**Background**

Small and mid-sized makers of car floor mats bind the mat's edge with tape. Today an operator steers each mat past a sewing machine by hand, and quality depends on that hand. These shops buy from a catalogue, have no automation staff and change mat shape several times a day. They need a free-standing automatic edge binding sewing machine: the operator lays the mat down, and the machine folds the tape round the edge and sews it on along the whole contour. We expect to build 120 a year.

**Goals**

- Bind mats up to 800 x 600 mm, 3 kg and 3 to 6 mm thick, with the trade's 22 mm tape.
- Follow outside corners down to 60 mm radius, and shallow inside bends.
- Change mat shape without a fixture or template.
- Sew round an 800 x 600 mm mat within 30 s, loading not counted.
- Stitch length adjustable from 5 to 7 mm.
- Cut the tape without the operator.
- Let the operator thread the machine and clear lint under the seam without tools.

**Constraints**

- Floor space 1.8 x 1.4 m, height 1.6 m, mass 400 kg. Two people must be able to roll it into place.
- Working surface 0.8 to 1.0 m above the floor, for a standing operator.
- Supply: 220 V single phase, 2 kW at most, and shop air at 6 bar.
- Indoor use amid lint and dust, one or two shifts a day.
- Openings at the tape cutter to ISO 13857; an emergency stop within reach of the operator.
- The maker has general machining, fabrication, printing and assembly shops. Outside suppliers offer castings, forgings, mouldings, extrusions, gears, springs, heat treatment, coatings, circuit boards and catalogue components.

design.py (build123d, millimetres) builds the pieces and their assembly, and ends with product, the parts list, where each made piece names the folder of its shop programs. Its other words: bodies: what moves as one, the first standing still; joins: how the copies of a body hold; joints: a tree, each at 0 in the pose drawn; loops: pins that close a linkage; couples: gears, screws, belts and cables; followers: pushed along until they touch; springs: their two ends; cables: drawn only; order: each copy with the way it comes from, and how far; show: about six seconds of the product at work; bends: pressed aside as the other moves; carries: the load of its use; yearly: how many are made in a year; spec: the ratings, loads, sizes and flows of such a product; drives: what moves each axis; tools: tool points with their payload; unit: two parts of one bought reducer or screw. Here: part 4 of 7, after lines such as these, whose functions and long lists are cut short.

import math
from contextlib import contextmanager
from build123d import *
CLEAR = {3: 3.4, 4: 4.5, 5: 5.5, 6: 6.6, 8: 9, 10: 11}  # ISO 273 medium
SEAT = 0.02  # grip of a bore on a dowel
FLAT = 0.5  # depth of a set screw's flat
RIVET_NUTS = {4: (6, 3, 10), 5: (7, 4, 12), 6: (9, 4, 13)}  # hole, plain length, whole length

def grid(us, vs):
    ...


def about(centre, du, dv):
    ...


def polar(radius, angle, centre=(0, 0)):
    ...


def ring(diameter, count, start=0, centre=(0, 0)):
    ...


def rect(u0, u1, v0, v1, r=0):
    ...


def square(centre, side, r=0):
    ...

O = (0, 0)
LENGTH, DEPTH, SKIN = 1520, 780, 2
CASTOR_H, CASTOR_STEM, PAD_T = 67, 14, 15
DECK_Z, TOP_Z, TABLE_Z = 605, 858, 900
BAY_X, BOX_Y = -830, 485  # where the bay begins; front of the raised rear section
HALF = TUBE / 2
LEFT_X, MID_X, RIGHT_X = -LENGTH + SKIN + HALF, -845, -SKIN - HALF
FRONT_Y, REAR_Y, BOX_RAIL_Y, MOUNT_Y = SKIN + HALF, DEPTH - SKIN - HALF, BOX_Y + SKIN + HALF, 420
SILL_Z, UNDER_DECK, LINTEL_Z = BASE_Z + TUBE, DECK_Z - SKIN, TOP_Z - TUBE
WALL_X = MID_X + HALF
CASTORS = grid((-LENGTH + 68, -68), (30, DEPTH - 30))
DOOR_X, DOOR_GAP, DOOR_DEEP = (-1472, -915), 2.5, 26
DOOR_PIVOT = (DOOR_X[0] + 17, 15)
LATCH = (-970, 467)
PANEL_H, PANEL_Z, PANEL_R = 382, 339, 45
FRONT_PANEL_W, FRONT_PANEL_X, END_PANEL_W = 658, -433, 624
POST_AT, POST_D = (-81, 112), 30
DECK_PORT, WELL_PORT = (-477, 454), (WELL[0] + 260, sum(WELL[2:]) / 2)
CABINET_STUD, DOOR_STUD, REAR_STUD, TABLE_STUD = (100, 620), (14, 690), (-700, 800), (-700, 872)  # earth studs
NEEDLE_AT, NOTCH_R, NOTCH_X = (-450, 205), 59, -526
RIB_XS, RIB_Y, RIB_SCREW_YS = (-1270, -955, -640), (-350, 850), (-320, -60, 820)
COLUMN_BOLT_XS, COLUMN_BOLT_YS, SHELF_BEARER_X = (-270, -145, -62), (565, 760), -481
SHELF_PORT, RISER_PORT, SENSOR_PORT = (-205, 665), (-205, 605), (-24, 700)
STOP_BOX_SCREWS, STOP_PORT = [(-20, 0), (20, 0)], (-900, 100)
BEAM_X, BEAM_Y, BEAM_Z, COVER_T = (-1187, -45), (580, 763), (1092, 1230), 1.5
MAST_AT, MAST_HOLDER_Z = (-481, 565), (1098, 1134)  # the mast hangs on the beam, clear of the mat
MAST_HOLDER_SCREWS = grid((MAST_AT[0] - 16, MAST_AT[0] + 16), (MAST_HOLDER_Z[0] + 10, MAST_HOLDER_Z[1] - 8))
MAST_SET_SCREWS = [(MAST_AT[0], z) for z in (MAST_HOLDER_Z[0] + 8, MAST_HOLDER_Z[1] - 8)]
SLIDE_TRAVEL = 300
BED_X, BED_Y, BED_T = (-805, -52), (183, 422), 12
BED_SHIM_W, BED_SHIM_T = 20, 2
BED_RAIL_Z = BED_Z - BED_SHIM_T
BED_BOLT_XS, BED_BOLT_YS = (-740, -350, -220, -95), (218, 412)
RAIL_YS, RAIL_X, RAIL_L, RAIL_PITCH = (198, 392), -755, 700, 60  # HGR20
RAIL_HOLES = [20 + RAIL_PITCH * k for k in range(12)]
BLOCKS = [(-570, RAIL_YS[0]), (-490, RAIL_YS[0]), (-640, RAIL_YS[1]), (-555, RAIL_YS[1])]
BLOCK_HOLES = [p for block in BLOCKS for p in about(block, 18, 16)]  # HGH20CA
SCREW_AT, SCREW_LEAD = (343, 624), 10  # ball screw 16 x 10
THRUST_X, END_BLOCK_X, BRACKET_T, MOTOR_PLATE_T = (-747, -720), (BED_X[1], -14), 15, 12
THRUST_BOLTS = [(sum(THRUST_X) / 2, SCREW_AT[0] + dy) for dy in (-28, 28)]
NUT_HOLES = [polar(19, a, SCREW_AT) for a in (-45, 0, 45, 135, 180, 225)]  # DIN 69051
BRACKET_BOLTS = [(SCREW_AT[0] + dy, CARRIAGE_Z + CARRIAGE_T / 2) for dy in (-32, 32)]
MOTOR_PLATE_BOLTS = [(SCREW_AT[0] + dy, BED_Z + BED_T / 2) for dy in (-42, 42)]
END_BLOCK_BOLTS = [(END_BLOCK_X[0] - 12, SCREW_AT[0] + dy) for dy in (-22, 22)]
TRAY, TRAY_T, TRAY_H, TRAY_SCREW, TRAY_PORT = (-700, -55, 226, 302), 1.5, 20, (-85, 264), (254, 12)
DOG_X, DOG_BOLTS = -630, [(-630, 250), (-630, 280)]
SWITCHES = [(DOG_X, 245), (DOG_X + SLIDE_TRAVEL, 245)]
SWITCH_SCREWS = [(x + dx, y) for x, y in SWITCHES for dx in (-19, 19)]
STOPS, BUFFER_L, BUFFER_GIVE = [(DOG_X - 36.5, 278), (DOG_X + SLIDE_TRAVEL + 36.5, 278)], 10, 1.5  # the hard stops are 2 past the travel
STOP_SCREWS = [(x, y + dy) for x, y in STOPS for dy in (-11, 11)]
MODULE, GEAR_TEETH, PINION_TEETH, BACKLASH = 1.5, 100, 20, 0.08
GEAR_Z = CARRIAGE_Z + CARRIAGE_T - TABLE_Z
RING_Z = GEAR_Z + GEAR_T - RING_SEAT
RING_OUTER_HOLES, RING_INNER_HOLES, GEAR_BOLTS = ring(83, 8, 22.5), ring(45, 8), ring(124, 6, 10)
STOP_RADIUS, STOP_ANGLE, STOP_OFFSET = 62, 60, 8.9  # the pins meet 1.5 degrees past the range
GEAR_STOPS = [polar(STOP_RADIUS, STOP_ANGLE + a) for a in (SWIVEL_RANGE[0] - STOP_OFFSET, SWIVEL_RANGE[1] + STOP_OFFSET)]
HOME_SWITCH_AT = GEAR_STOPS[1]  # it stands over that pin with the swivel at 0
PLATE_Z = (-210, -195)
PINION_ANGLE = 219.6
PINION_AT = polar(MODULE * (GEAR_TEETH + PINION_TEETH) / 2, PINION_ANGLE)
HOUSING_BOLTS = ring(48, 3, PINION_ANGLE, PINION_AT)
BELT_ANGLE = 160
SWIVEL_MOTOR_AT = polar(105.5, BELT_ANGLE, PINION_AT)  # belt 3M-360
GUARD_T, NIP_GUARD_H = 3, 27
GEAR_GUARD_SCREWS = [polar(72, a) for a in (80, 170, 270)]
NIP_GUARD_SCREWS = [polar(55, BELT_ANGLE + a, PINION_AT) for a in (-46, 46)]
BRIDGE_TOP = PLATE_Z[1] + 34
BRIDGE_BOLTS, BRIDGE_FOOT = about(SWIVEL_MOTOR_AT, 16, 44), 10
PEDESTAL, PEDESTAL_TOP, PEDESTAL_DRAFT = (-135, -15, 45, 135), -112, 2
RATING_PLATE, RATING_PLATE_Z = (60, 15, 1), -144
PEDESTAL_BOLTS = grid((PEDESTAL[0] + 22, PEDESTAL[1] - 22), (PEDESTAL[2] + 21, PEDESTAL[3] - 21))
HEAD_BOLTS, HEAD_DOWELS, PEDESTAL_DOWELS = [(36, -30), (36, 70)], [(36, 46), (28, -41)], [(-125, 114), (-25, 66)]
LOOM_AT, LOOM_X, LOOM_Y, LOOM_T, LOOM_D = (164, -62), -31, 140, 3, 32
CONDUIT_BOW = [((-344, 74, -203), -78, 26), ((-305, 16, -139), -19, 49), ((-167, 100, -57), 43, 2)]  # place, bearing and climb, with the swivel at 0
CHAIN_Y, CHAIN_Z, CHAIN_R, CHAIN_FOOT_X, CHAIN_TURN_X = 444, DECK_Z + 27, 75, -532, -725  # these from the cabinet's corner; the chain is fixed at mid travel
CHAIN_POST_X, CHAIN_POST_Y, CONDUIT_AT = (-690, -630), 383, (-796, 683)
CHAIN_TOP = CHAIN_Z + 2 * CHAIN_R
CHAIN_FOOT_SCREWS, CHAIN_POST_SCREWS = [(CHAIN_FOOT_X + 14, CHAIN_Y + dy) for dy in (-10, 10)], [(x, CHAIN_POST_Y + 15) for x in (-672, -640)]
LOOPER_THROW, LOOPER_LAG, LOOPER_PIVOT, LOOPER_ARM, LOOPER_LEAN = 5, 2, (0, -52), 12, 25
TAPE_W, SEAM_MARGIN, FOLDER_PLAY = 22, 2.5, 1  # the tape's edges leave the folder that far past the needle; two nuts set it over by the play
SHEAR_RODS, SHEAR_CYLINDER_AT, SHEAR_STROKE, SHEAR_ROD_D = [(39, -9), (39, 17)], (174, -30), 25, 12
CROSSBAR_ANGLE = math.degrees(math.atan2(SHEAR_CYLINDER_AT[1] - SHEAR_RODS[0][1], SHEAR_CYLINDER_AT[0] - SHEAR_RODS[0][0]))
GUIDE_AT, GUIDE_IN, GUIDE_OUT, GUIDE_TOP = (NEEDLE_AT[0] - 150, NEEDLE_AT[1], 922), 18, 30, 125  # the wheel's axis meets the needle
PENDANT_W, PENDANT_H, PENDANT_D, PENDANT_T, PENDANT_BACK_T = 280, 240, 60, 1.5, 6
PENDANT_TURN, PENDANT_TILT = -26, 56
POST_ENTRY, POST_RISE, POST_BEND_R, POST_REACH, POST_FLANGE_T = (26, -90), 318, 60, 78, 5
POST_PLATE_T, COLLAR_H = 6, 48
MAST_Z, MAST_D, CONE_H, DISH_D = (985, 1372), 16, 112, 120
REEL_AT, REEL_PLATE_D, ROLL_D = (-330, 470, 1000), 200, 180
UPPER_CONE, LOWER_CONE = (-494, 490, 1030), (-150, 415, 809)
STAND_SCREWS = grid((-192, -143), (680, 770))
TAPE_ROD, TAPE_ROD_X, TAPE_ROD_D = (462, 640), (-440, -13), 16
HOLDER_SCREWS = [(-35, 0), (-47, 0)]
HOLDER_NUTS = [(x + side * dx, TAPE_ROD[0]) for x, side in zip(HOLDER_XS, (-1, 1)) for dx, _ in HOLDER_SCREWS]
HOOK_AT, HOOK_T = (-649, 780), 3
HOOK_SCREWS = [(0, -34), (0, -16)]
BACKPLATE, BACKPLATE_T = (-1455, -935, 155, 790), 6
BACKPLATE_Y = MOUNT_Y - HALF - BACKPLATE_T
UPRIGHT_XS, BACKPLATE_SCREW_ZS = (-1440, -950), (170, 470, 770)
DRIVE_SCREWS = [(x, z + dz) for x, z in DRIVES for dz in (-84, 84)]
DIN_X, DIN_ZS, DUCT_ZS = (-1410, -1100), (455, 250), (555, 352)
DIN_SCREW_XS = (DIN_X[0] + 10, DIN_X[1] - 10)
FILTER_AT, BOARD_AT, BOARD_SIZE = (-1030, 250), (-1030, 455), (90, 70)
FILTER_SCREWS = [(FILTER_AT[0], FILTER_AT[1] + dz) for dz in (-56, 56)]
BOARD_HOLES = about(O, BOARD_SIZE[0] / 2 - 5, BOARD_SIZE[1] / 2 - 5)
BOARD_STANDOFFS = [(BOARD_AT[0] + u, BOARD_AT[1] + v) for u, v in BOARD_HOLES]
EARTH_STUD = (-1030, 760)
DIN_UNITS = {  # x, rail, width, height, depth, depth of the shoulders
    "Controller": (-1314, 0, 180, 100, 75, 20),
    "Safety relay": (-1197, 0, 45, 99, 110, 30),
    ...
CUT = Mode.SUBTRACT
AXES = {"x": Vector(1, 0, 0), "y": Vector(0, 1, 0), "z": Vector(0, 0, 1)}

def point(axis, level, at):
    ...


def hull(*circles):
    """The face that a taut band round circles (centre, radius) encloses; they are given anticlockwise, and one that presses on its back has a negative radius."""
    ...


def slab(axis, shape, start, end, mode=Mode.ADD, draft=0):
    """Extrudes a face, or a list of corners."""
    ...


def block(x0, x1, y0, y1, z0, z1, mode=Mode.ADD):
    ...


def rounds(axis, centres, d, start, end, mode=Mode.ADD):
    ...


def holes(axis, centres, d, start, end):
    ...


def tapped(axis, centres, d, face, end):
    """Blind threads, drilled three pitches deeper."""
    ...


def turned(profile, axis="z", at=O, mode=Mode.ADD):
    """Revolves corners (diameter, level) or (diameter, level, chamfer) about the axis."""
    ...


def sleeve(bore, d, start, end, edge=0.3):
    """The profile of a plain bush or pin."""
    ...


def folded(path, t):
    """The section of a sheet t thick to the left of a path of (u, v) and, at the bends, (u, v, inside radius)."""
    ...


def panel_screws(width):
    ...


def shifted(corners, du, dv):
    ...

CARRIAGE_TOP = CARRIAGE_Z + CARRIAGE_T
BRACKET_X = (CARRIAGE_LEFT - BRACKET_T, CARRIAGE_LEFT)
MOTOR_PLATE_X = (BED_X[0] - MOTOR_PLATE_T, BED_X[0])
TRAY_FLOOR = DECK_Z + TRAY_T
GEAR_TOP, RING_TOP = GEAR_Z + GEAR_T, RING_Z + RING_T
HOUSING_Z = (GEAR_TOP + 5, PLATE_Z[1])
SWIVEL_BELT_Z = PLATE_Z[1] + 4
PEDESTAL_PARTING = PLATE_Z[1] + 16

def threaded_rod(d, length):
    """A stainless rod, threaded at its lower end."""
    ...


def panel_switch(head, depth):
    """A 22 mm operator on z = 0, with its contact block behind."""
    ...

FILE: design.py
def make_ring_nut():
    with BuildPart() as part:
        turned(sleeve(22, 30, 0, 6))
    return part.part


def make_stop_button():
    with BuildPart() as part:
        panel_switch([(30, 0), (30, 6), (42, 8), (42, 24, 3), (0, 24)], 44)
    return part.part


def make_start_button():
    with BuildPart() as part:
        panel_switch([(28, 0), (28, 4, 1), (22, 4), (22, 6, 1), (0, 6)], 44)
    return part.part


def make_selector():
    with BuildPart() as part:
        panel_switch([(32, 0), (30, 12, 2), (0, 12)], 44)
        slab("z", hull((polar(10, 120), 3.5), (polar(-10, 120), 4.5)), 12, 25)
    return part.part


# ---------------------------------------------------------------- thread stands, tape rod, blow gun


def make_mast():
    with BuildPart() as part:
        rounds("z", [MAST_AT], MAST_D, *MAST_Z)
    return part.part


def make_mast_holder():
    (x, y), beam = MAST_AT, BEAM_Y[0]
    with BuildPart() as part:
        slab("y", rect(x - 22, x + 22, *MAST_HOLDER_Z, 3), beam, beam - 8)
        block(x - 11, x + 11, beam - 8, y - 15, *MAST_HOLDER_Z)
        holes("z", [MAST_AT], MAST_D + 0.25, *MAST_HOLDER_Z)
        holes("y", MAST_HOLDER_SCREWS, CLEAR[4], beam - 8, beam)
        holes("y", MAST_SET_SCREWS, 6, y - 15, y)
    return part.part


def mast_arm(x, y, top):
    z = (top - 12, top)
    with BuildPart() as part:
        slab("z", hull((MAST_AT, 14), ((x, y), 12)), *z)
        holes("z", [MAST_AT], MAST_D + 0.2, *z)
        holes("z", [(x, y)], 5, *z)
        holes("x", [(MAST_AT[1], top - 6)], 6, MAST_AT[0], MAST_AT[0] - 15)
    return part.part


def make_cone_arm():
    return mast_arm(*UPPER_CONE)


def make_reel_arm():
    return mast_arm(*REEL_AT)


def make_reel_plate():
    """The roll lies on it; its own weight brakes it."""
    with BuildPart() as part:
        rounds("z", [O], REEL_PLATE_D, 0, 3)
        holes("z", [O], CLEAR[5], 0, 3)
    return part.part


def make_tape_roll():
    with BuildPart() as part:
        turned(sleeve(12, ROLL_D, 0, TAPE_W, 1))
    return part.part


def make_stand_bracket():
    x, y, z = LOWER_CONE
    with BuildPart() as part:
        slab("x", folded([(BOX_Y, DECK_Z + 8), (BOX_Y, z, 3), (y - 24, z)], 3), x - 55, x + 20)
        holes("y", STAND_SCREWS, CLEAR[4], BOX_Y - 3, BOX_Y)
        holes("z", [(x, y)], CLEAR[5], z - 3, z)
    return part.part


def make_stand_boss():
    with BuildPart() as part:
        turned(sleeve(0, 25, -110, 0, 1.5))
        tapped("z", [O], 5, 0, -14)
        holes("y", [(0, -96)], 12.5, -13, 13)  # eye for the looper thread
    return part.part


def make_dish():
    with BuildPart() as part:
        rounds("z", [O], DISH_D, 0, 3)
        holes("z", [O], CLEAR[5], 0, 3)
    return part.part


def make_short_spindle():
    return threaded_rod(5, 165)


def make_long_spindle():
    return threaded_rod(5, 260)


def make_cone_core():
    with BuildPart() as part:
        turned([(44, 0), (50, 0), (50, 3), (34, CONE_H - 4), (40, CONE_H - 4, 1), (38, CONE_H + 4, 2), (5.6, CONE_H + 4), (5.6, CONE_H - 2), (28, CONE_H - 2)])
    return part.part


def make_cone_thread():
    with BuildPart() as part:
        turned([(50, 3), (64, 3, 2), (48, CONE_H - 4, 2), (34, CONE_H - 4)])
    return part.part


def make_tape_rod():
    with BuildPart() as part:
        rounds("x", [O], TAPE_ROD_D, *TAPE_ROD_X)
    return part.part


def make_rod_holder():
    """Its ring stands on x = -12 to 0."""
    h = TAPE_ROD[1] - DECK_Z
    with BuildPart() as part:
        slab("x", hull(((0, h), 16), ((-6.5, 1), 1), ((6.5, 1), 1)), -12, 0)
        block(-53, -12, -6, 6, 0, 4)
        holes("x", [(0, h)], TAPE_ROD_D + 0.2, -12, 0)
        holes("z", [(-6, 0)], 4, h, h + 16)
        holes("z", HOLDER_SCREWS, CLEAR[4], 0, 4)
    return part.part


def make_wall_plug():
    with BuildPart() as part:
        turned([(0, 26), (22, 26), (22, 0), (30, 0), (30, -4), (0, -4)], "y")
        slab("y", hull(((-22, -20), 9), ((8, 2), 13)), -14, -4)
    return part.part


def make_gun_hook():
    with BuildPart() as part:
        slab("x", folded([(-72, 14), (-72, 0, HOOK_T), (0, 0, HOOK_T), (0, -42)], HOOK_T), -8, 8)
        holes("y", HOOK_SCREWS, CLEAR[4], 0, HOOK_T)
    return part.part


def make_blow_gun():
    with BuildPart() as part:
        turned([(0, -136), (19, -136), (21, -134), (22, -60), (24, -30, 3), (0, -30)])
        slab("x", [(-11, -34), (11, -34), (11, 12, 5), (-11, 12, 5)], -14, 14)
        slab("y", rect(-8.5, 8.5, -14, HOOK_T), -12, 12, CUT)
        rounds("x", [(0, -20)], 7, 0, 70)
    return part.part


def make_gun_trigger():
    with BuildPart() as part:
        slab("y", hull(((-22, -60), 4), ((-40, -95), 3)), -4, 4)
        slab("y", hull(((-10, -44), 5), ((-22, -60), 4)), -4, 4)
        add(make_blow_gun(), mode=CUT)
    return part.part


GUN_TAIL = -181


def make_gun_coupler():
    with BuildPart() as part:
        turned([(0, GUN_TAIL), (10, GUN_TAIL), (12, -174), (17, -174, 1), (17, -164), (22, -164, 1.5), (22, -146, 1.5), (17, -146), (17, -136), (0, -136)])
        slab("z", hexagon(19), -143, -136)
    return part.part


def make_air_coupling():
    with BuildPart() as part:
        turned([(0, -14), (14, -14), (14, 0), (20, 0), (20, 8), (15, 8), (15, 14), (24, 14, 2), (24, 38, 2), (14, 42), (11, 56), (0, 56)])
    return part.part


def make_air_tap():
    with BuildPart() as part:
        add(make_air_coupling())
        rounds("y", [(0, 12)], 9, 0, 16)
        holes("y", [(0, 12)], 5 - SEAT, 16, 6)
    return part.part


def make_tap_lever():
    with BuildPart() as part:
        slab("y", hull(((0, 12), 7), ((22, 12), 4)), 16, 22)
        turned([(0, 7), (5, 7), (5, 26), (10, 26, 1), (10, 32, 2), (0, 32)], "y", (0, 12))
    return part.part


def make_lead_plug():
    with BuildPart() as part:
        slab("y", [(-4, 0), (4, 0), (8, -10), (8, -34), (6, -34), (6, -44), (-6, -44), (-6, -34), (-8, -34), (-8, -10)], -4, 4)
    return part.part


def make_ferrite():
    with BuildPart() as part:
        turned(sleeve(6, 15, -14, 14, 2))
    return part.part

# ---------------------------------------------------------------- controls
# Units stand on z = 0, which is the plate or the top of the DIN rail; y is up.


def make_backplate():
    y = (BACKPLATE_Y, BACKPLATE_Y + BACKPLATE_T)
    with BuildPart() as part:
        slab("y", rect(*BACKPLATE, 4), *y)
        holes("y", grid(UPRIGHT_XS, BACKPLATE_SCREW_ZS), CLEAR[5], *y)
        holes("y", DRIVE_SCREWS + FILTER_SCREWS + grid(DIN_SCREW_XS, DIN_ZS + DUCT_ZS) + [EARTH_STUD], 4, *y)
        holes("y", BOARD_STANDOFFS, 4.2, *y)
    return part.part


def make_servo_drive():
    with BuildPart() as part:
        slab("z", rect(-24, 24, -90, 90, 3), 0, 3)
        slab("z", rect(-24, 24, -76, 76, 2), 3, 150)
        for x in range(12, 24, 4):
            block(x, x + 2, -76, 76, 10, 100, CUT)
        block(-20, -6, -66, 10, 150, 162)
        block(2, 16, -50, 30, 150, 158)
        holes("z", [(0, -84), (0, 84)], CLEAR[4], 0, 3)
    return part.part


def make_din_rail():
    with BuildPart() as part:
        slab("x", [(-13.5, 0), (13.5, 0), (13.5, 6.5), (17.5, 6.5), (17.5, 7.5), (12.5, 7.5), (12.5, 1), (-12.5, 1), (-12.5, 7.5), (-17.5, 7.5), (-17.5, 6.5), (-13.5, 6.5)], *DIN_X)  # EN 60715, 35 x 7.5
        holes("z", [(x, 0) for x in DIN_SCREW_XS], CLEAR[4], 0, 1)
    return part.part


def make_wire_duct():
    with BuildPart() as part:
        slab("x", [(-20, 0), (20, 0), (20, 50), (18.5, 50), (18.5, 1.5), (-18.5, 1.5), (-18.5, 50), (-20, 50)], *DIN_X)
        for x in range(DIN_X[0] + 12, DIN_X[1] - 12, 25):
            block(x, x + 12, -21, 21, 10, 50, CUT)
        holes("z", [(x, 0) for x in DIN_SCREW_XS], CLEAR[4], 0, 1.5)
    return part.part


def din_poles(width):
    poles = int(width // 11)
    return [(k + 0.5) * width / poles - width / 2 for k in range(poles)]


def make_din_unit(name):
    """It grips the rail's flanges, and has a row of terminals on each shoulder."""
    width, height, depth, step = DIN_UNITS[name][2:]
    h = height / 2
    with BuildPart() as part:
        slab("x", [(-h, -4), (-17.5, -4), (-17.5, 0), (17.5, 0), (17.5, -4), (h, -4), (h, depth - step), (h - 16, depth - step), (h - 16, depth), (16 - h, depth), (16 - h, depth - step), (-h, depth - step)], -width / 2, width / 2)
        holes("z", grid(din_poles(width), (8 - h, h - 8)), 5, depth - step, depth - step - 4)
    return part.part


def make_mains_filter():
    with BuildPart() as part:
        slab("z", rect(-10, 10, -63, 63, 4), 0, 1.5)
        slab("z", rect(-28, 28, -46, 46, 4), 0, 40)
        holes("z", [(0, -56), (0, 56)], CLEAR[4], 0, 1.5)
    return part.part


def make_valve_board():
    with BuildPart() as part:
        slab("z", rect(-BOARD_SIZE[0] / 2, BOARD_SIZE[0] / 2, -BOARD_SIZE[1] / 2, BOARD_SIZE[1] / 2), 0, 1.6)
        holes("z", BOARD_HOLES, 3.2, 0, 1.6)
    return part.part


def make_fan():
    with BuildPart() as part:
        slab("z", square(O, 120, 6), 0, 25)
        holes("z", [O], 116, 0, 25)
        rounds("z", [O], 44, 2, 25)
        for tip in ring(118, 7):
            slab("z", hull((O, 2), (tip, 1.5)), 22, 25)
        holes("z", about(O, 52.5, 52.5), 4, 0, 25)
    return part.part


def make_fan_filter():
    with BuildPart() as part:
        slab("z", square(O, 126, 6), 0, 8)
        for u, v in grid((-36, -12, 12, 36), (-36, -12, 12, 36)):
            slab("z", square((u, v), 20, 2), 0, 8, CUT)  # its mat is not drawn
        holes("z", about(O, 52.5, 52.5), CLEAR[4], 0, 8)
    return part.part


def make_isolator():
    with BuildPart() as part:
        panel_switch([(48, 0), (48, 10, 2), (0, 10)], 60)
        slab("z", hull(((0, -18), 5), ((0, 18), 5)), 10, 30)
    return part.part


def make_air_filter():
    """Its bracket lies on z = 0."""
    with BuildPart() as part:
        slab("z", rect(-26, 26, 22, 42, 3), 0, 8)
        block(-20, 20, -20, 24, 0, 50)
        turned([(0, -100), (20, -100), (36, -88), (36, -20), (0, -20)], "y", (0, 30))
        turned(sleeve(0, 30, 24, 66, 2), "y", (0, 32))
        rounds("x", [(0, 30)], 14, -34, 34)
        holes("z", [(-17, 32), (17, 32)], 5, 0, 8)
    return part.part


def make_grommet(hole, wall):
    with BuildPart() as part:
        turned([(hole - 2.5, -1.5), (hole + 3, -1.5, 0.8), (hole + 3, 0), (hole, 0), (hole, wall), (hole + 3, wall), (hole + 3, wall + 1.5, 0.8), (hole - 2.5, wall + 1.5)])
    return part.part


def make_lock_washer():
    with BuildPart() as part:
        turned(sleeve(4.3, 8, 0, 0.8))
    return part.part


def make_earth_lug():
    with BuildPart() as part:
        slab("z", hull((O, 4.2), ((0, -9), 2)), 0, 0.8)
        rounds("y", [(0, 3.5)], 7, -8, -20)
        holes("z", [O], 4.3, 0, 0.8)
    return part.part


def make_gland():
    with BuildPart() as part:
        turned([(9, -8), (16, -8), (16, 0), (21, 0), (21, 19), (15, 25), (9, 25)])
    return part.part


def make_gland_nut():
    with BuildPart() as part:
        slab("z", hexagon(22), 0, 5)
        holes("z", [O], 16, 0, 5)
    return part.part


# ---------------------------------------------------------------- standard parts

CAP_HEAD = {3: (5.5, 2.5), 4: (7, 3), 5: (8.5, 4), 6: (10, 5), 8: (13, 6), 10: (16, 8)}  # head, key
BUTTON_HEAD = {3: (5.7, 2), 4: (7.6, 2.5), 5: (9.5, 3), 6: (10.5, 4), 8: (14, 5)}
BEARINGS = {6000: (10, 15.1, 26, 8), 6001: (12, 17.1, 28, 8), 6805: (25, 28.8, 37, 7), 6902: (15, 19.2, 28, 7), 7001: (12, 17.1, 28, 8)}  # bore, inner ring, outside, width


def hexagon(across):
    return ring(across / math.cos(math.pi / 6), 6)


def make_cap_screw(d, length):
    head, key = CAP_HEAD[d]
    with BuildPart() as part:
        turned([(0, -length), (d, -length, d / 10), (d, 0), (head, 0), (head, d, d / 10), (0, d)])
        slab("z", hexagon(key), d, 0.45 * d, CUT)
    return part.part


def make_button_screw(d, length):
    head, key = BUTTON_HEAD[d]
    with BuildPart() as part:
        turned([(0, -length), (d, -length, d / 10), (d, 0), (head, 0), (head, 0.08 * d), (0.85 * head, 0.3 * d), (0.5 * head, 0.55 * d), (0, 0.55 * d)])
        slab("z", hexagon(key), d, 0.2 * d, CUT)
    return part.part


def make_flat_screw(d, length):
    with BuildPart() as part:
        turned([(0, -length), (d, -length, d / 10), (d, -0.62 * d), (2.24 * d, 0), (0, 0)])
        slab("z", hexagon(BUTTON_HEAD[d][1]), 0, -0.44 * d, CUT)
    return part.part


def make_set_screw(d, length):
    with BuildPart() as part:
        turned([(0, -length), (d, -length, d / 8), (d, 0), (0, 0)])
        slab("z", hexagon(d / 2), 0, -0.4 * length, CUT)
    return part.part


def make_wood_screw(length):
    with BuildPart() as part:
        turned([(0, -length), (4.2, 3.4 - length), (4.2, 0), (8, 0), (8, 2), (5.2, 3.4), (0, 3.4)])
    return part.part


def make_dowel(d, length):
    with BuildPart() as part:
        turned(sleeve(0, d, 0, length, d / 10))
    return part.part


def make_earth_stud():
    with BuildPart() as part:
        turned([(0, 0), (4, 0), (4, 10, 0.5), (0, 10)])
    return part.part


def make_rivet_nut(d):  # its thin head and its bulge behind the sheet are not drawn
    hole, plain, length = RIVET_NUTS[d]
    with BuildPart() as part:
        turned([(d + 0.4, 0), (hole, 0), (hole, -length, 0.4), (d, -length), (d, -plain), (d + 0.4, -plain)])
    return part.part


def make_nut(d, across, height):
    with BuildPart() as part:
        slab("z", hexagon(across), 0, height)
        holes("z", [O], d, 0, height)
    return part.part


def make_standoff():
    with BuildPart() as part:
        rounds("z", [O], 4.2, 0, 14)
        holes("z", [O], 3, 0, 14)
    return part.part


def make_bearing_inner(number):
    """Its bore is at the low limit of ISO 492, so that it grips the shaft."""
    bore, race, _, width = BEARINGS[number]
    with BuildPart() as part:
        turned([(bore - 0.008, 0, 0.3), (race, 0), (race, width), (bore - 0.008, width, 0.3)])
    return part.part


def make_bearing_outer(number):
    _, race, d, width = BEARINGS[number]
    with BuildPart() as part:
        turned([(race + 0.1, 0), (d, 0, 0.3), (d, width, 0.3), (race + 0.1, width)])
    return part.part


# ---------------------------------------------------------------- assembly
# Each line below places its copies, says which body carries them, and is a step of the order of assembly.

PLACES, BODIES, JOINS, STEPS = {}, {"frame": []}, [], [[]]
HERE = Location()
HEAD, GUIDE = Pos(*NEEDLE_AT, TABLE_Z), Pos(*GUIDE_AT)
POST = Pos(*POST_AT, DECK_Z + POST_PLATE_T) * Rot(0, 0, PENDANT_TURN - 90)
POST_END = polar(POST_REACH, 90 - PENDANT_TILT, polar(POST_BEND_R, 180 - PENDANT_TILT, (POST_BEND_R, POST_RISE)))
PENDANT = POST * Pos(POST_END[0], 0, POST_END[1]) * Rot(0, 0, 90) * Rot(PENDANT_TILT, 0, 0) * Pos(-POST_ENTRY[0], -POST_ENTRY[1], PENDANT_D + POST_FLANGE_T)
datum, carrier = HERE, "frame"


def direction(way):
    return AXES[way[1]] * (1 if way[0] == "+" else -1) if isinstance(way, str) else Vector(way)


def on(way, level, at=O, x=None):
    """A place on the face at that level, whose z points that way."""
    return Plane(point(way[1], level, at), x_dir=direction(x or ("+y" if way[1] == "x" else "+x")), z_dir=direction(way)).location


def each(way, level, points, x=None):
    return [on(way, level, at, x) for at in points]


# The leads pass these clamps along their z
FOOT_CLAMP, CHAIN_CLAMP = on("-x", CHAIN_FOOT_X - LOOM_T, (CHAIN_Y, CHAIN_Z)), on("+x", CHAIN_POST_X[0], (CHAIN_Y, CHAIN_TOP))
CONDUIT_CLAMP = on("-y", CHAIN_POST_Y, CONDUIT_AT, "-x")


def turned_by(place, way):
    return [round(v, 5) for v in (place * Pos(direction(way))).position - place.position]


def untwisted(start, stations):
    """Places at stations (point, heading) along a hose that leaves the start along its z, and does not twist."""
    places = [start]
    for at, way in stations:
        across = Vector(turned_by(places[-1], "+x"))
        places.append(Plane(at, x_dir=across - way * across.dot(way), z_dir=way).location)
    return places[1:]


def heading(bearing, climb):
    return Vector(*polar(math.cos(math.radians(climb)), bearing), math.sin(math.radians(climb)))


*BOW, BOW_END = untwisted(CONDUIT_CLAMP, [(at, heading(*way)) for at, *way in CONDUIT_BOW] + [((LOOM_X, *LOOM_AT), AXES["x"])])
HEAD_CLAMP = BOW_END * Rot(0, 180, 0)


def unit(place, body):
    """What follows is placed from that datum, on that body."""
    global datum, carrier
    datum, carrier = place, body


def lay(name, places=HERE, body=None):
    first = len(PLACES.setdefault(name, []))
    PLACES[name] += [datum * place for place in (places if isinstance(places, list) else [places])]
    copies = [f"{name}-{k + 1}" for k in range(first, len(PLACES[name]))]
    BODIES.setdefault(body or carrier, []).extend(copies)
    return copies


def step(copies, way="+z", **words):
    if "path" not in words and "in_place" not in words:
        words = {"from": turned_by(datum, way), "travel": 100} | words
    STEPS[-1].append({"put": copies, **words})
    return copies


def join(copies, others, how):
    JOINS.extend([a, b, how] for a in copies for b in others)


def put(name, places=HERE, way="+z", body=None, weld=(), press=(), glue=(), clamp=(), **words):
    copies = step(lay(name, places, body), way, **words)
    for how, others in (("weld", weld), ("press", press), ("glue", glue), ("clamp", clamp)):
        join(copies, others, how)
    return copies


@contextmanager
def group(name, way="+z", **words):
    """Built aside, then fitted as one."""
    STEPS.append([])
    yield
    steps = STEPS.pop()
    STEPS[-1].append({"group": name, "steps": steps})
    step(["@" + name], way, **words)


def shank(screw):
    return float(screw.rpartition("x")[2])


def screws(name, way, level, points, body=None, within=HERE, **words):
    return put(name, [within * place for place in each(way, level, points)], turned_by(within, way), body, **(words if words.keys() & {"path", "travel"} else {"travel": shank(name) + 5} | words))


def bearing(number, place, way, housing, body):
    """The outer ring is pressed into the housing; the inner ring turns with the body."""
    outer, inner = lay(f"Bearing {number} outer", place), lay(f"Bearing {number} inner", place, body)
    step(outer + inner, way)
    join(outer, housing, "press")
    return inner


def grommet(hole, wall, way, level, points):
    put(f"Grommet {hole}x{wall:g}", each(way, level, points), way, travel=wall + 10)


def rivet_nuts(d, way, level, points, sheet, within=HERE):
    join(screws(f"Rivet nut M{d}", way, level, points, within=within, travel=20), sheet, "crimp")


def earth_point(place, sheet, body=None):
    """A stud clinched into the sheet, whose paint is kept off under the washer."""
    way = turned_by(place, "+z")
    put("Earth stud", place, [-v for v in way], body, press=sheet, travel=20)
    for name, level in (("Lock washer", 0), ("Earth lug", 0.8), ("Nut M4", 1.6)):
        put(name, place * Pos(0, 0, SKIN + level), way, body, travel=20)


def earth_screw(place):
    """A lug on a tapped hole, whose face is left bare."""
    way = turned_by(place, "+z")
    put("Lock washer", place, way)
    put("Earth lug", place * Pos(0, 0, 0.8), way)
    screws("Button screw M4x8", "+z", 1.6, [O], within=place)


def pulley(name, place, way, body, screw, radius, height, **words):
    copies = put(name, place, way, body, **words)
    screws(screw, "+x", radius + shank(screw), [(0, height)], body, place)
    return copies


# Frame
def along_x(x, y, z):
    return on("+x", x, (y, z - HALF))


def along_y(x, y, z):
    return on("+y", y, (x, z - HALF))


sill = put("Sill rail", along_x(LEFT_X - HALF, FRONT_Y, SILL_Z))
low_cross = put("Cross rail", [along_y(x, FRONT_Y + HALF, SILL_Z) for x in (LEFT_X, MID_X, RIGHT_X)], weld=sill)
long_rail = put("Long rail", along_x(LEFT_X - HALF, REAR_Y, SILL_Z), weld=low_cross)
low_mount = put("Door rail", along_x(LEFT_X + HALF, MOUNT_Y, SILL_Z), weld=low_cross[:2])
front_posts = put("Tall post", each("+z", SILL_Z, [(LEFT_X, FRONT_Y), (MID_X, FRONT_Y)]), weld=sill) + put("Short post", on("+z", SILL_Z, (RIGHT_X, FRONT_Y)), weld=sill)
rear_posts = put("Tall post", each("+z", SILL_Z, [(LEFT_X, REAR_Y), (MID_X, REAR_Y)]), weld=long_rail) + put("Short post", on("+z", SILL_Z, (RIGHT_X, REAR_Y)), weld=long_rail)
uprights = put("Upright", each("+z", SILL_Z, grid(UPRIGHT_XS, [MOUNT_Y])), weld=low_mount)
mid_cross = put("Cross rail", along_y(MID_X, FRONT_Y + HALF, BED_RAIL_Z), weld=[front_posts[1], rear_posts[1]])
right_cross = put("Cross rail", along_y(RIGHT_X, FRONT_Y + HALF, UNDER_DECK), weld=[front_posts[2], rear_posts[2]])
bed_rails = put("Bed rail", [along_x(WALL_X, y, BED_RAIL_Z) for y in BED_BOLT_YS], weld=mid_cross + right_cross)
deck_rails = put("Bay rail", along_x(WALL_X, FRONT_Y, UNDER_DECK), weld=front_posts[1:]) + put("Bay rail", along_x(WALL_X, REAR_Y, UNDER_DECK), weld=rear_posts[1:])
deck_rails += put("Bay rail", along_x(WALL_X, BOX_RAIL_Y, UNDER_DECK), weld=mid_cross + right_cross)
deck = put("Deck", weld=deck_rails + right_cross)
put("Trough", Pos(0, 0, UNDER_DECK - 45), "-z", weld=deck)
put("Post backing", way="-z", weld=deck + right_cross)
top_cross = [put("Cross rail", along_y(x, FRONT_Y + HALF, TOP_Z), weld=[front_posts[k], rear_posts[k]])[0] for k, x in enumerate((LEFT_X, MID_X))]
lintel = put("Lintel rail", along_x(LEFT_X + HALF, FRONT_Y, TOP_Z), weld=front_posts[:2])
top_rails = put("Door rail", along_x(LEFT_X + HALF, MOUNT_Y, TOP_Z), weld=top_cross + uprights) + put("Door rail", along_x(LEFT_X + HALF, REAR_Y, TOP_Z), weld=rear_posts[:2])
stubs = put("Stub post", each("+z", DECK_Z, [(RIGHT_X, BOX_RAIL_Y), (RIGHT_X, REAR_Y)]), weld=deck)
box_rails = put("Bay rail", along_x(WALL_X, BOX_RAIL_Y, TOP_Z), weld=[top_cross[1], stubs[0]]) + put("Bay rail", along_x(WALL_X, REAR_Y, TOP_Z), weld=[rear_posts[1], stubs[1]])
put("End rail", along_y(RIGHT_X, BOX_RAIL_Y + HALF, TOP_Z), weld=stubs)
put("Bearer", [Pos(x, 0, TOP_Z) for x in COLUMN_BOLT_XS], weld=box_rails)
put("Shelf bearer", Pos(SHELF_BEARER_X, 0, TOP_Z), weld=box_rails)

# Skins
FRONT_PANEL, END_PANEL = on("-y", SKIN, (FRONT_PANEL_X, PANEL_Z)), on("+x", -SKIN, (DEPTH / 2, PANEL_Z))
bay_wall = put("Bay wall", way=(1, -1, 0), weld=[stubs[0], box_rails[0]] + deck)
partition = put("Partition", weld=[front_posts[1], top_cross[1]] + deck)
with group("front wall", "-y"):
    front_skin = put("Front skin", weld=sill + lintel + front_posts + deck_rails[:1])
    front_frame = put("Front panel frame", FRONT_PANEL, "+y", weld=front_skin)
    keeper = put("Door block", on("+x", DOOR_X[1] + 2, (SKIN, LATCH[1] + 38), "-z"), "+y", weld=front_skin)
put("Door block", on("-y", DOOR_DEEP + 10.5, (DOOR_X[1] - 60, SILL_Z)), weld=sill)
cheek = put("Cheek", way="-y", weld=front_posts[1:2] + partition)
with group("end wall", "+x"):
    right_skin = put("Right skin", weld=right_cross + [low_cross[2], front_posts[2], rear_posts[2]])
    end_frame = put("End panel frame", END_PANEL, "-x", weld=right_skin)
with group("left wall", "-x"):
    left_skin = put("Left skin", weld=[low_cross[0], top_cross[0], front_posts[0], rear_posts[0]])
    earth_point(on("+x", -LENGTH, CABINET_STUD), left_skin)
with group("rear wall", "+y"):
    rear_skin = put("Rear skin", weld=long_rail + rear_posts + [top_rails[1], box_rails[1]])
    earth_point(on("+y", DEPTH - SKIN, REAR_STUD, "-x"), rear_skin)
top_skin = put("Top skin", weld=top_cross + lintel + top_rails[1:])
put("Table rib", [Pos(x, 0, TOP_Z + SKIN) for x in RIB_XS], weld=top_skin)
floor = put("Floor", way="-z", weld=sill + long_rail + [low_cross[0], low_cross[2]])
put("Castor pad", each("+z", CASTOR_H, CASTORS), "-z", weld=floor)
for at, swing in zip(CASTORS, (5, 20, -10, 12)):
    place = Pos(*at) * Rot(0, 0, swing)
    step(lay("Castor frame", place) + lay("Castor wheel", place) + lay("Castor dial", place), "-z")

# Threads in thin walls are rivet nuts, set after painting
for rail, y in zip(bed_rails, BED_BOLT_YS):
    rivet_nuts(6, "+z", BED_RAIL_Z, grid(BED_BOLT_XS, [y]), [rail])
for upright, x in zip(uprights, UPRIGHT_XS):
    rivet_nuts(5, "-y", MOUNT_Y - HALF, grid([x], BACKPLATE_SCREW_ZS), [upright])
rivet_nuts(6, "+z", SILL_Z, [DOOR_PIVOT], sill)
rivet_nuts(6, "-z", LINTEL_Z, [DOOR_PIVOT], lintel)
rivet_nuts(6, "+z", 0, panel_screws(FRONT_PANEL_W), front_frame, FRONT_PANEL)
rivet_nuts(6, "+z", 0, panel_screws(END_PANEL_W), end_frame, END_PANEL)
rivet_nuts(4, "+z", DECK_Z, HOLDER_NUTS + CHAIN_FOOT_SCREWS, deck)
rivet_nuts(4, "-y", BOX_Y, STAND_SCREWS, bay_wall)
rivet_nuts(4, "-y", 0, shifted(HOOK_SCREWS, *HOOK_AT), cheek)
grommet(36, SKIN, "+z", UNDER_DECK, [DECK_PORT, RISER_PORT])
grommet(20, SKIN, "+z", UNDER_DECK - 45, [WELL_PORT])
grommet(7, SKIN, "+z", TOP_Z, [STOP_PORT])

# Slide
SCREW = Pos(0, *SCREW_AT)
put("Bed shim", [Pos(0, y, BED_RAIL_Z) for y in BED_BOLT_YS], path=[[0, 0, BED_T + BED_SHIM_T + 1], [1000, 0, 0]])

with group("slide", path=[[0, 0, BED_T + 1], [1000, 0, 0]]):
    bed = put("Slide bed")
    for k, y in enumerate(RAIL_YS):
        step(lay("Rail", Pos(RAIL_X, y, DECK_Z)) + lay("Rail block", each("+z", DECK_Z, BLOCKS[2 * k : 2 * k + 2]), "carriage"))
    rail_screws = grid([RAIL_X + u for u in RAIL_HOLES], RAIL_YS)
    screws("Cap screw M5x20", "+z", DECK_Z + 9, rail_screws[12:])
    screws("Cap screw M5x20", "+z", DECK_Z + 9, rail_screws[:12], aside={f"Rail block-{k + 1}": [SLIDE_TRAVEL, 0, 0] for k in range(len(BLOCKS))})
    put("Lint tray", Pos(0, 0, DECK_Z))
    screws("Button screw M4x10", "+z", TRAY_FLOOR, [TRAY_SCREW])
    grommet(10, TRAY_T, "+x", TRAY[0], shifted([TRAY_PORT], 0, DECK_Z))
    put("Limit switch", each("+z", TRAY_FLOOR, SWITCHES))
    screws("Cap screw M3x12", "+z", TRAY_FLOOR + 3, SWITCH_SCREWS)
    put("Stop block", [on("+z", TRAY_FLOOR, at, way) for at, way in zip(STOPS, ("+x", "-x"))])
    screws("Cap screw M5x30", "+z", TRAY_FLOOR + 19.5, STOP_SCREWS)
    for (x, y), way, side in zip(STOPS, ("+x", "-x"), (1, -1)):
        put("Buffer", on(way, x + 10 * side, (y, TRAY_FLOOR + 17)), path=[[12 * side, 0, 0], [0, 0, 60]])
    with group("screw"):
        ball_screw = step(lay("Ball screw", SCREW, "screw") + lay("Ball nut", SCREW, "carriage"))[:1]
        put("Nut bracket", way="+x", body="carriage")
        screws("Cap screw M5x20", "-x", BRACKET_X[0] - 10, NUT_HOLES, "carriage")
        with group("thrust bearing", "-x"):
            thrust = put("Thrust block")
            rings = bearing(7001, on("+x", THRUST_X[0], SCREW_AT), "-x", thrust, "screw")
            put("Bearing spacer", on("+x", THRUST_X[0] + 8, SCREW_AT), "+x", "screw")
            rings += bearing(7001, on("-x", THRUST_X[1], SCREW_AT), "+x", thrust, "screw")
        put("Screw spacer", on("-x", THRUST_X[0], SCREW_AT), "-x", "screw")
        put("Lock nut M12x1", on("-x", THRUST_X[0] - 4, SCREW_AT), "-x", "screw")
        coupling = put("Coupling", on("+x", MOTOR_PLATE_X[0] + 16, SCREW_AT), "-x", "screw", clamp=ball_screw)
    screws("Cap screw M6x25", "+z", DECK_Z + 14, THRUST_BOLTS)
    with group("end bearing", "+x"):
        rings += bearing(6000, on("+x", END_BLOCK_X[0], SCREW_AT), "-x", put("End block"), "screw")
    join(rings, ball_screw, "press")
    screws("Cap screw M6x16", "+z", DECK_Z + 5, END_BLOCK_BOLTS)
    with group("carriage"):
        unit(HERE, "carriage")
        carriage = put("Carriage")
        put("Dog", way="-z")
        screws("Cap screw M5x20", "+z", CARRIAGE_TOP - 6.5, DOG_BOLTS)
    screws("Cap screw M5x14", "+z", CARRIAGE_TOP - 6.5, BLOCK_HOLES)
    screws("Cap screw M5x25", "-x", BRACKET_X[0], BRACKET_BOLTS)
    unit(HERE, "frame")
    put("Motor plate", way="-x")
    screws("Cap screw M5x25", "-x", MOTOR_PLATE_X[0], MOTOR_PLATE_BOLTS)
    place = on("+x", MOTOR_PLATE_X[0], SCREW_AT, "+z")
    join(step(lay("Servo 400", place) + lay("Servo 400 rotor", place, "screw"), "-x")[1:], coupling, "clamp")
    screws("Cap screw M5x16", "-x", MOTOR_PLATE_X[0] - 7, ring(70, 4, 45, SCREW_AT))

    # The swivel is built up on the carriage
    unit(HEAD, "carriage")
    put("Dowel 16x24", on("+z", GEAR_Z - 13), press=carriage)
    gear = put("Swivel gear")
    screws("Cap screw M6x25", "+z", GEAR_TOP - 6.5, GEAR_BOLTS)
    put("Dowel 8x24", each("+z", GEAR_TOP - 12, GEAR_STOPS), press=gear)
    step(lay("Outer ring", on("+z", RING_Z)) + lay("Inner ring", on("+z", RING_Z), "head"))
    screws("Cap screw M4x20", "+z", RING_TOP - 4.5, RING_OUTER_HOLES)
    unit(HEAD, "head")
    put("Swivel hub")
    MESH = Rot(0, 0, PINION_ANGLE + 180 + 180 / PINION_TEETH)
    with group("swivel"):
        plate = put("Swivel plate")
        put("Dowel 8x24", on("+z", PLATE_Z[0] - 16, polar(STOP_RADIUS, STOP_ANGLE)), "-z", press=plate)
        with group("pedestal"):
            pedestal = put("Pedestal")
            front = on("-y", PEDESTAL[2], (sum(PEDESTAL[:2]) / 2, PEDESTAL_PARTING)) * Rot(-PEDESTAL_DRAFT, 0, 0)
            put("Rating plate", front * Pos(0, RATING_PLATE_Z - PEDESTAL_PARTING), "-y", glue=pedestal)
            put("Dowel 6x18", each("+z", PEDESTAL_TOP - 9, PEDESTAL_DOWELS), press=pedestal)
            put("Dowel 6x18", each("-z", PLATE_Z[1] + 9, PEDESTAL_DOWELS), "-z", press=pedestal)
        screws("Cap screw M8x30", "-z", PLATE_Z[0], PEDESTAL_BOLTS)
        with group("pinion bearing", "-z"):
            housing = put("Pinion housing", Pos(*PINION_AT))
            rings = bearing(6001, on("+z", HOUSING_Z[0], PINION_AT), "-z", housing, "pinion")
            pinion = put("Pinion", Pos(*PINION_AT) * MESH, "-z", "pinion", press=rings)  # a tube through the empty upper seat backs the inner ring
            join(bearing(6001, on("-z", HOUSING_Z[1], PINION_AT), "+z", housing, "pinion"), pinion, "press")  # pressed on both rings at once, with pinion and housing backed
        screws("Cap screw M5x16", "-z", PLATE_Z[0] - 6, HOUSING_BOLTS)
        put("Home switch", on("+z", GEAR_TOP + 13.5, HOME_SWITCH_AT))
        put("Lock nut M8x1", on("-z", PLATE_Z[0], HOME_SWITCH_AT), "-z")
        put("Lock nut M8x1", on("+z", PLATE_Z[1], HOME_SWITCH_AT))
        put("Gear guard", way="-z")
        screws("Button screw M4x12", "-z", PLATE_Z[0] - GUARD_T, GEAR_GUARD_SCREWS)
        put("Hub spacer", on("+z", PLATE_Z[1], PINION_AT), body="pinion")
        pulley("Hub pulley", on("+z", SWIVEL_BELT_Z, PINION_AT) * MESH, "+z", "pinion", "Set screw M5x8", 6 - FLAT, 22.5)
        with group("swivel motor"):
            place = on("-z", BRIDGE_TOP, SWIVEL_MOTOR_AT, "+y")
            step(lay("Servo 400", place) + lay("Servo 400 rotor", place, "swivel rotor"))
            pulley("Motor pulley", on("+z", SWIVEL_BELT_Z, SWIVEL_MOTOR_AT), "-z", "swivel rotor", "Set screw M4x5", 7 - FLAT, 22)
            put("Motor bridge", way="-z")
            screws("Cap screw M5x16", "+z", BRIDGE_TOP + 7, ring(70, 4, 45, SWIVEL_MOTOR_AT))
        put("Washer M5", each("+z", PLATE_Z[1] + BRIDGE_FOOT, BRIDGE_BOLTS), travel=170)
        screws("Cap screw M5x20", "+z", PLATE_Z[1] + BRIDGE_FOOT + 1, BRIDGE_BOLTS, travel=170)
        put("Swivel belt", on("+z", SWIVEL_BELT_Z, PINION_AT) * Rot(0, 0, BELT_ANGLE), in_place="wound")  # belts are endless, and slipped on with their pulleys
        put("Nip guard")
        screws("Cap screw M4x35", "+z", PLATE_Z[1] + NIP_GUARD_H, NIP_GUARD_SCREWS)
    screws("Cap screw M4x35", "+z", PLATE_Z[1] - 3, RING_INNER_HOLES)
    unit(HERE, "frame")
screws("Cap screw M6x20", "+z", DECK_Z - 6.5, grid(BED_BOLT_XS, BED_BOLT_YS))
foot = put("Chain foot")
screws("Button screw M4x12", "+z", DECK_Z + LOOM_T, CHAIN_FOOT_SCREWS)
put("Cable clamp", FOOT_CLAMP, "-x", press=foot, travel=30)
unit(HERE, "carriage")
post = put("Chain post", path=[[0, 0, 20], [220, 0, 0], [0, 0, 300]])
screws("Button screw M5x16", "+z", CARRIAGE_TOP + LOOM_T, CHAIN_POST_SCREWS)
put("Cable clamp", CHAIN_CLAMP, "+x", press=post, travel=20)
put("Cable clamp", CONDUIT_CLAMP, "-y", press=post, travel=30)

# Sewing head; like those of the slide, swivel and guide, its screws are set with threadlocker.
# The needle thread runs from the upper cone through thread pin and sensor, down through one front guide to the front tension and up through the other,
# and on through the take-up eye, the face plate's two guides and the eye at the bar's end to the needle.
# The looper thread runs from the lower cone through the beam's eye and top tension, down the thread tube behind the pillar and under the mat,
# and round the take-up pin to the looper's heel. The tape runs from its reel round tape pin and tape guide, in front of the folder's arm,
# and under the clip into the folder. The looper thread, the tape's run and the mat are not drawn
unit(HEAD, "head")
CROSSBAR = Pos(*SHEAR_RODS[0]) * Rot(0, 0, CROSSBAR_ANGLE)
ROCKER = Pos(0, *LOOPER_PIVOT) * Rot(LOOPER_LEAN, 0, 0)
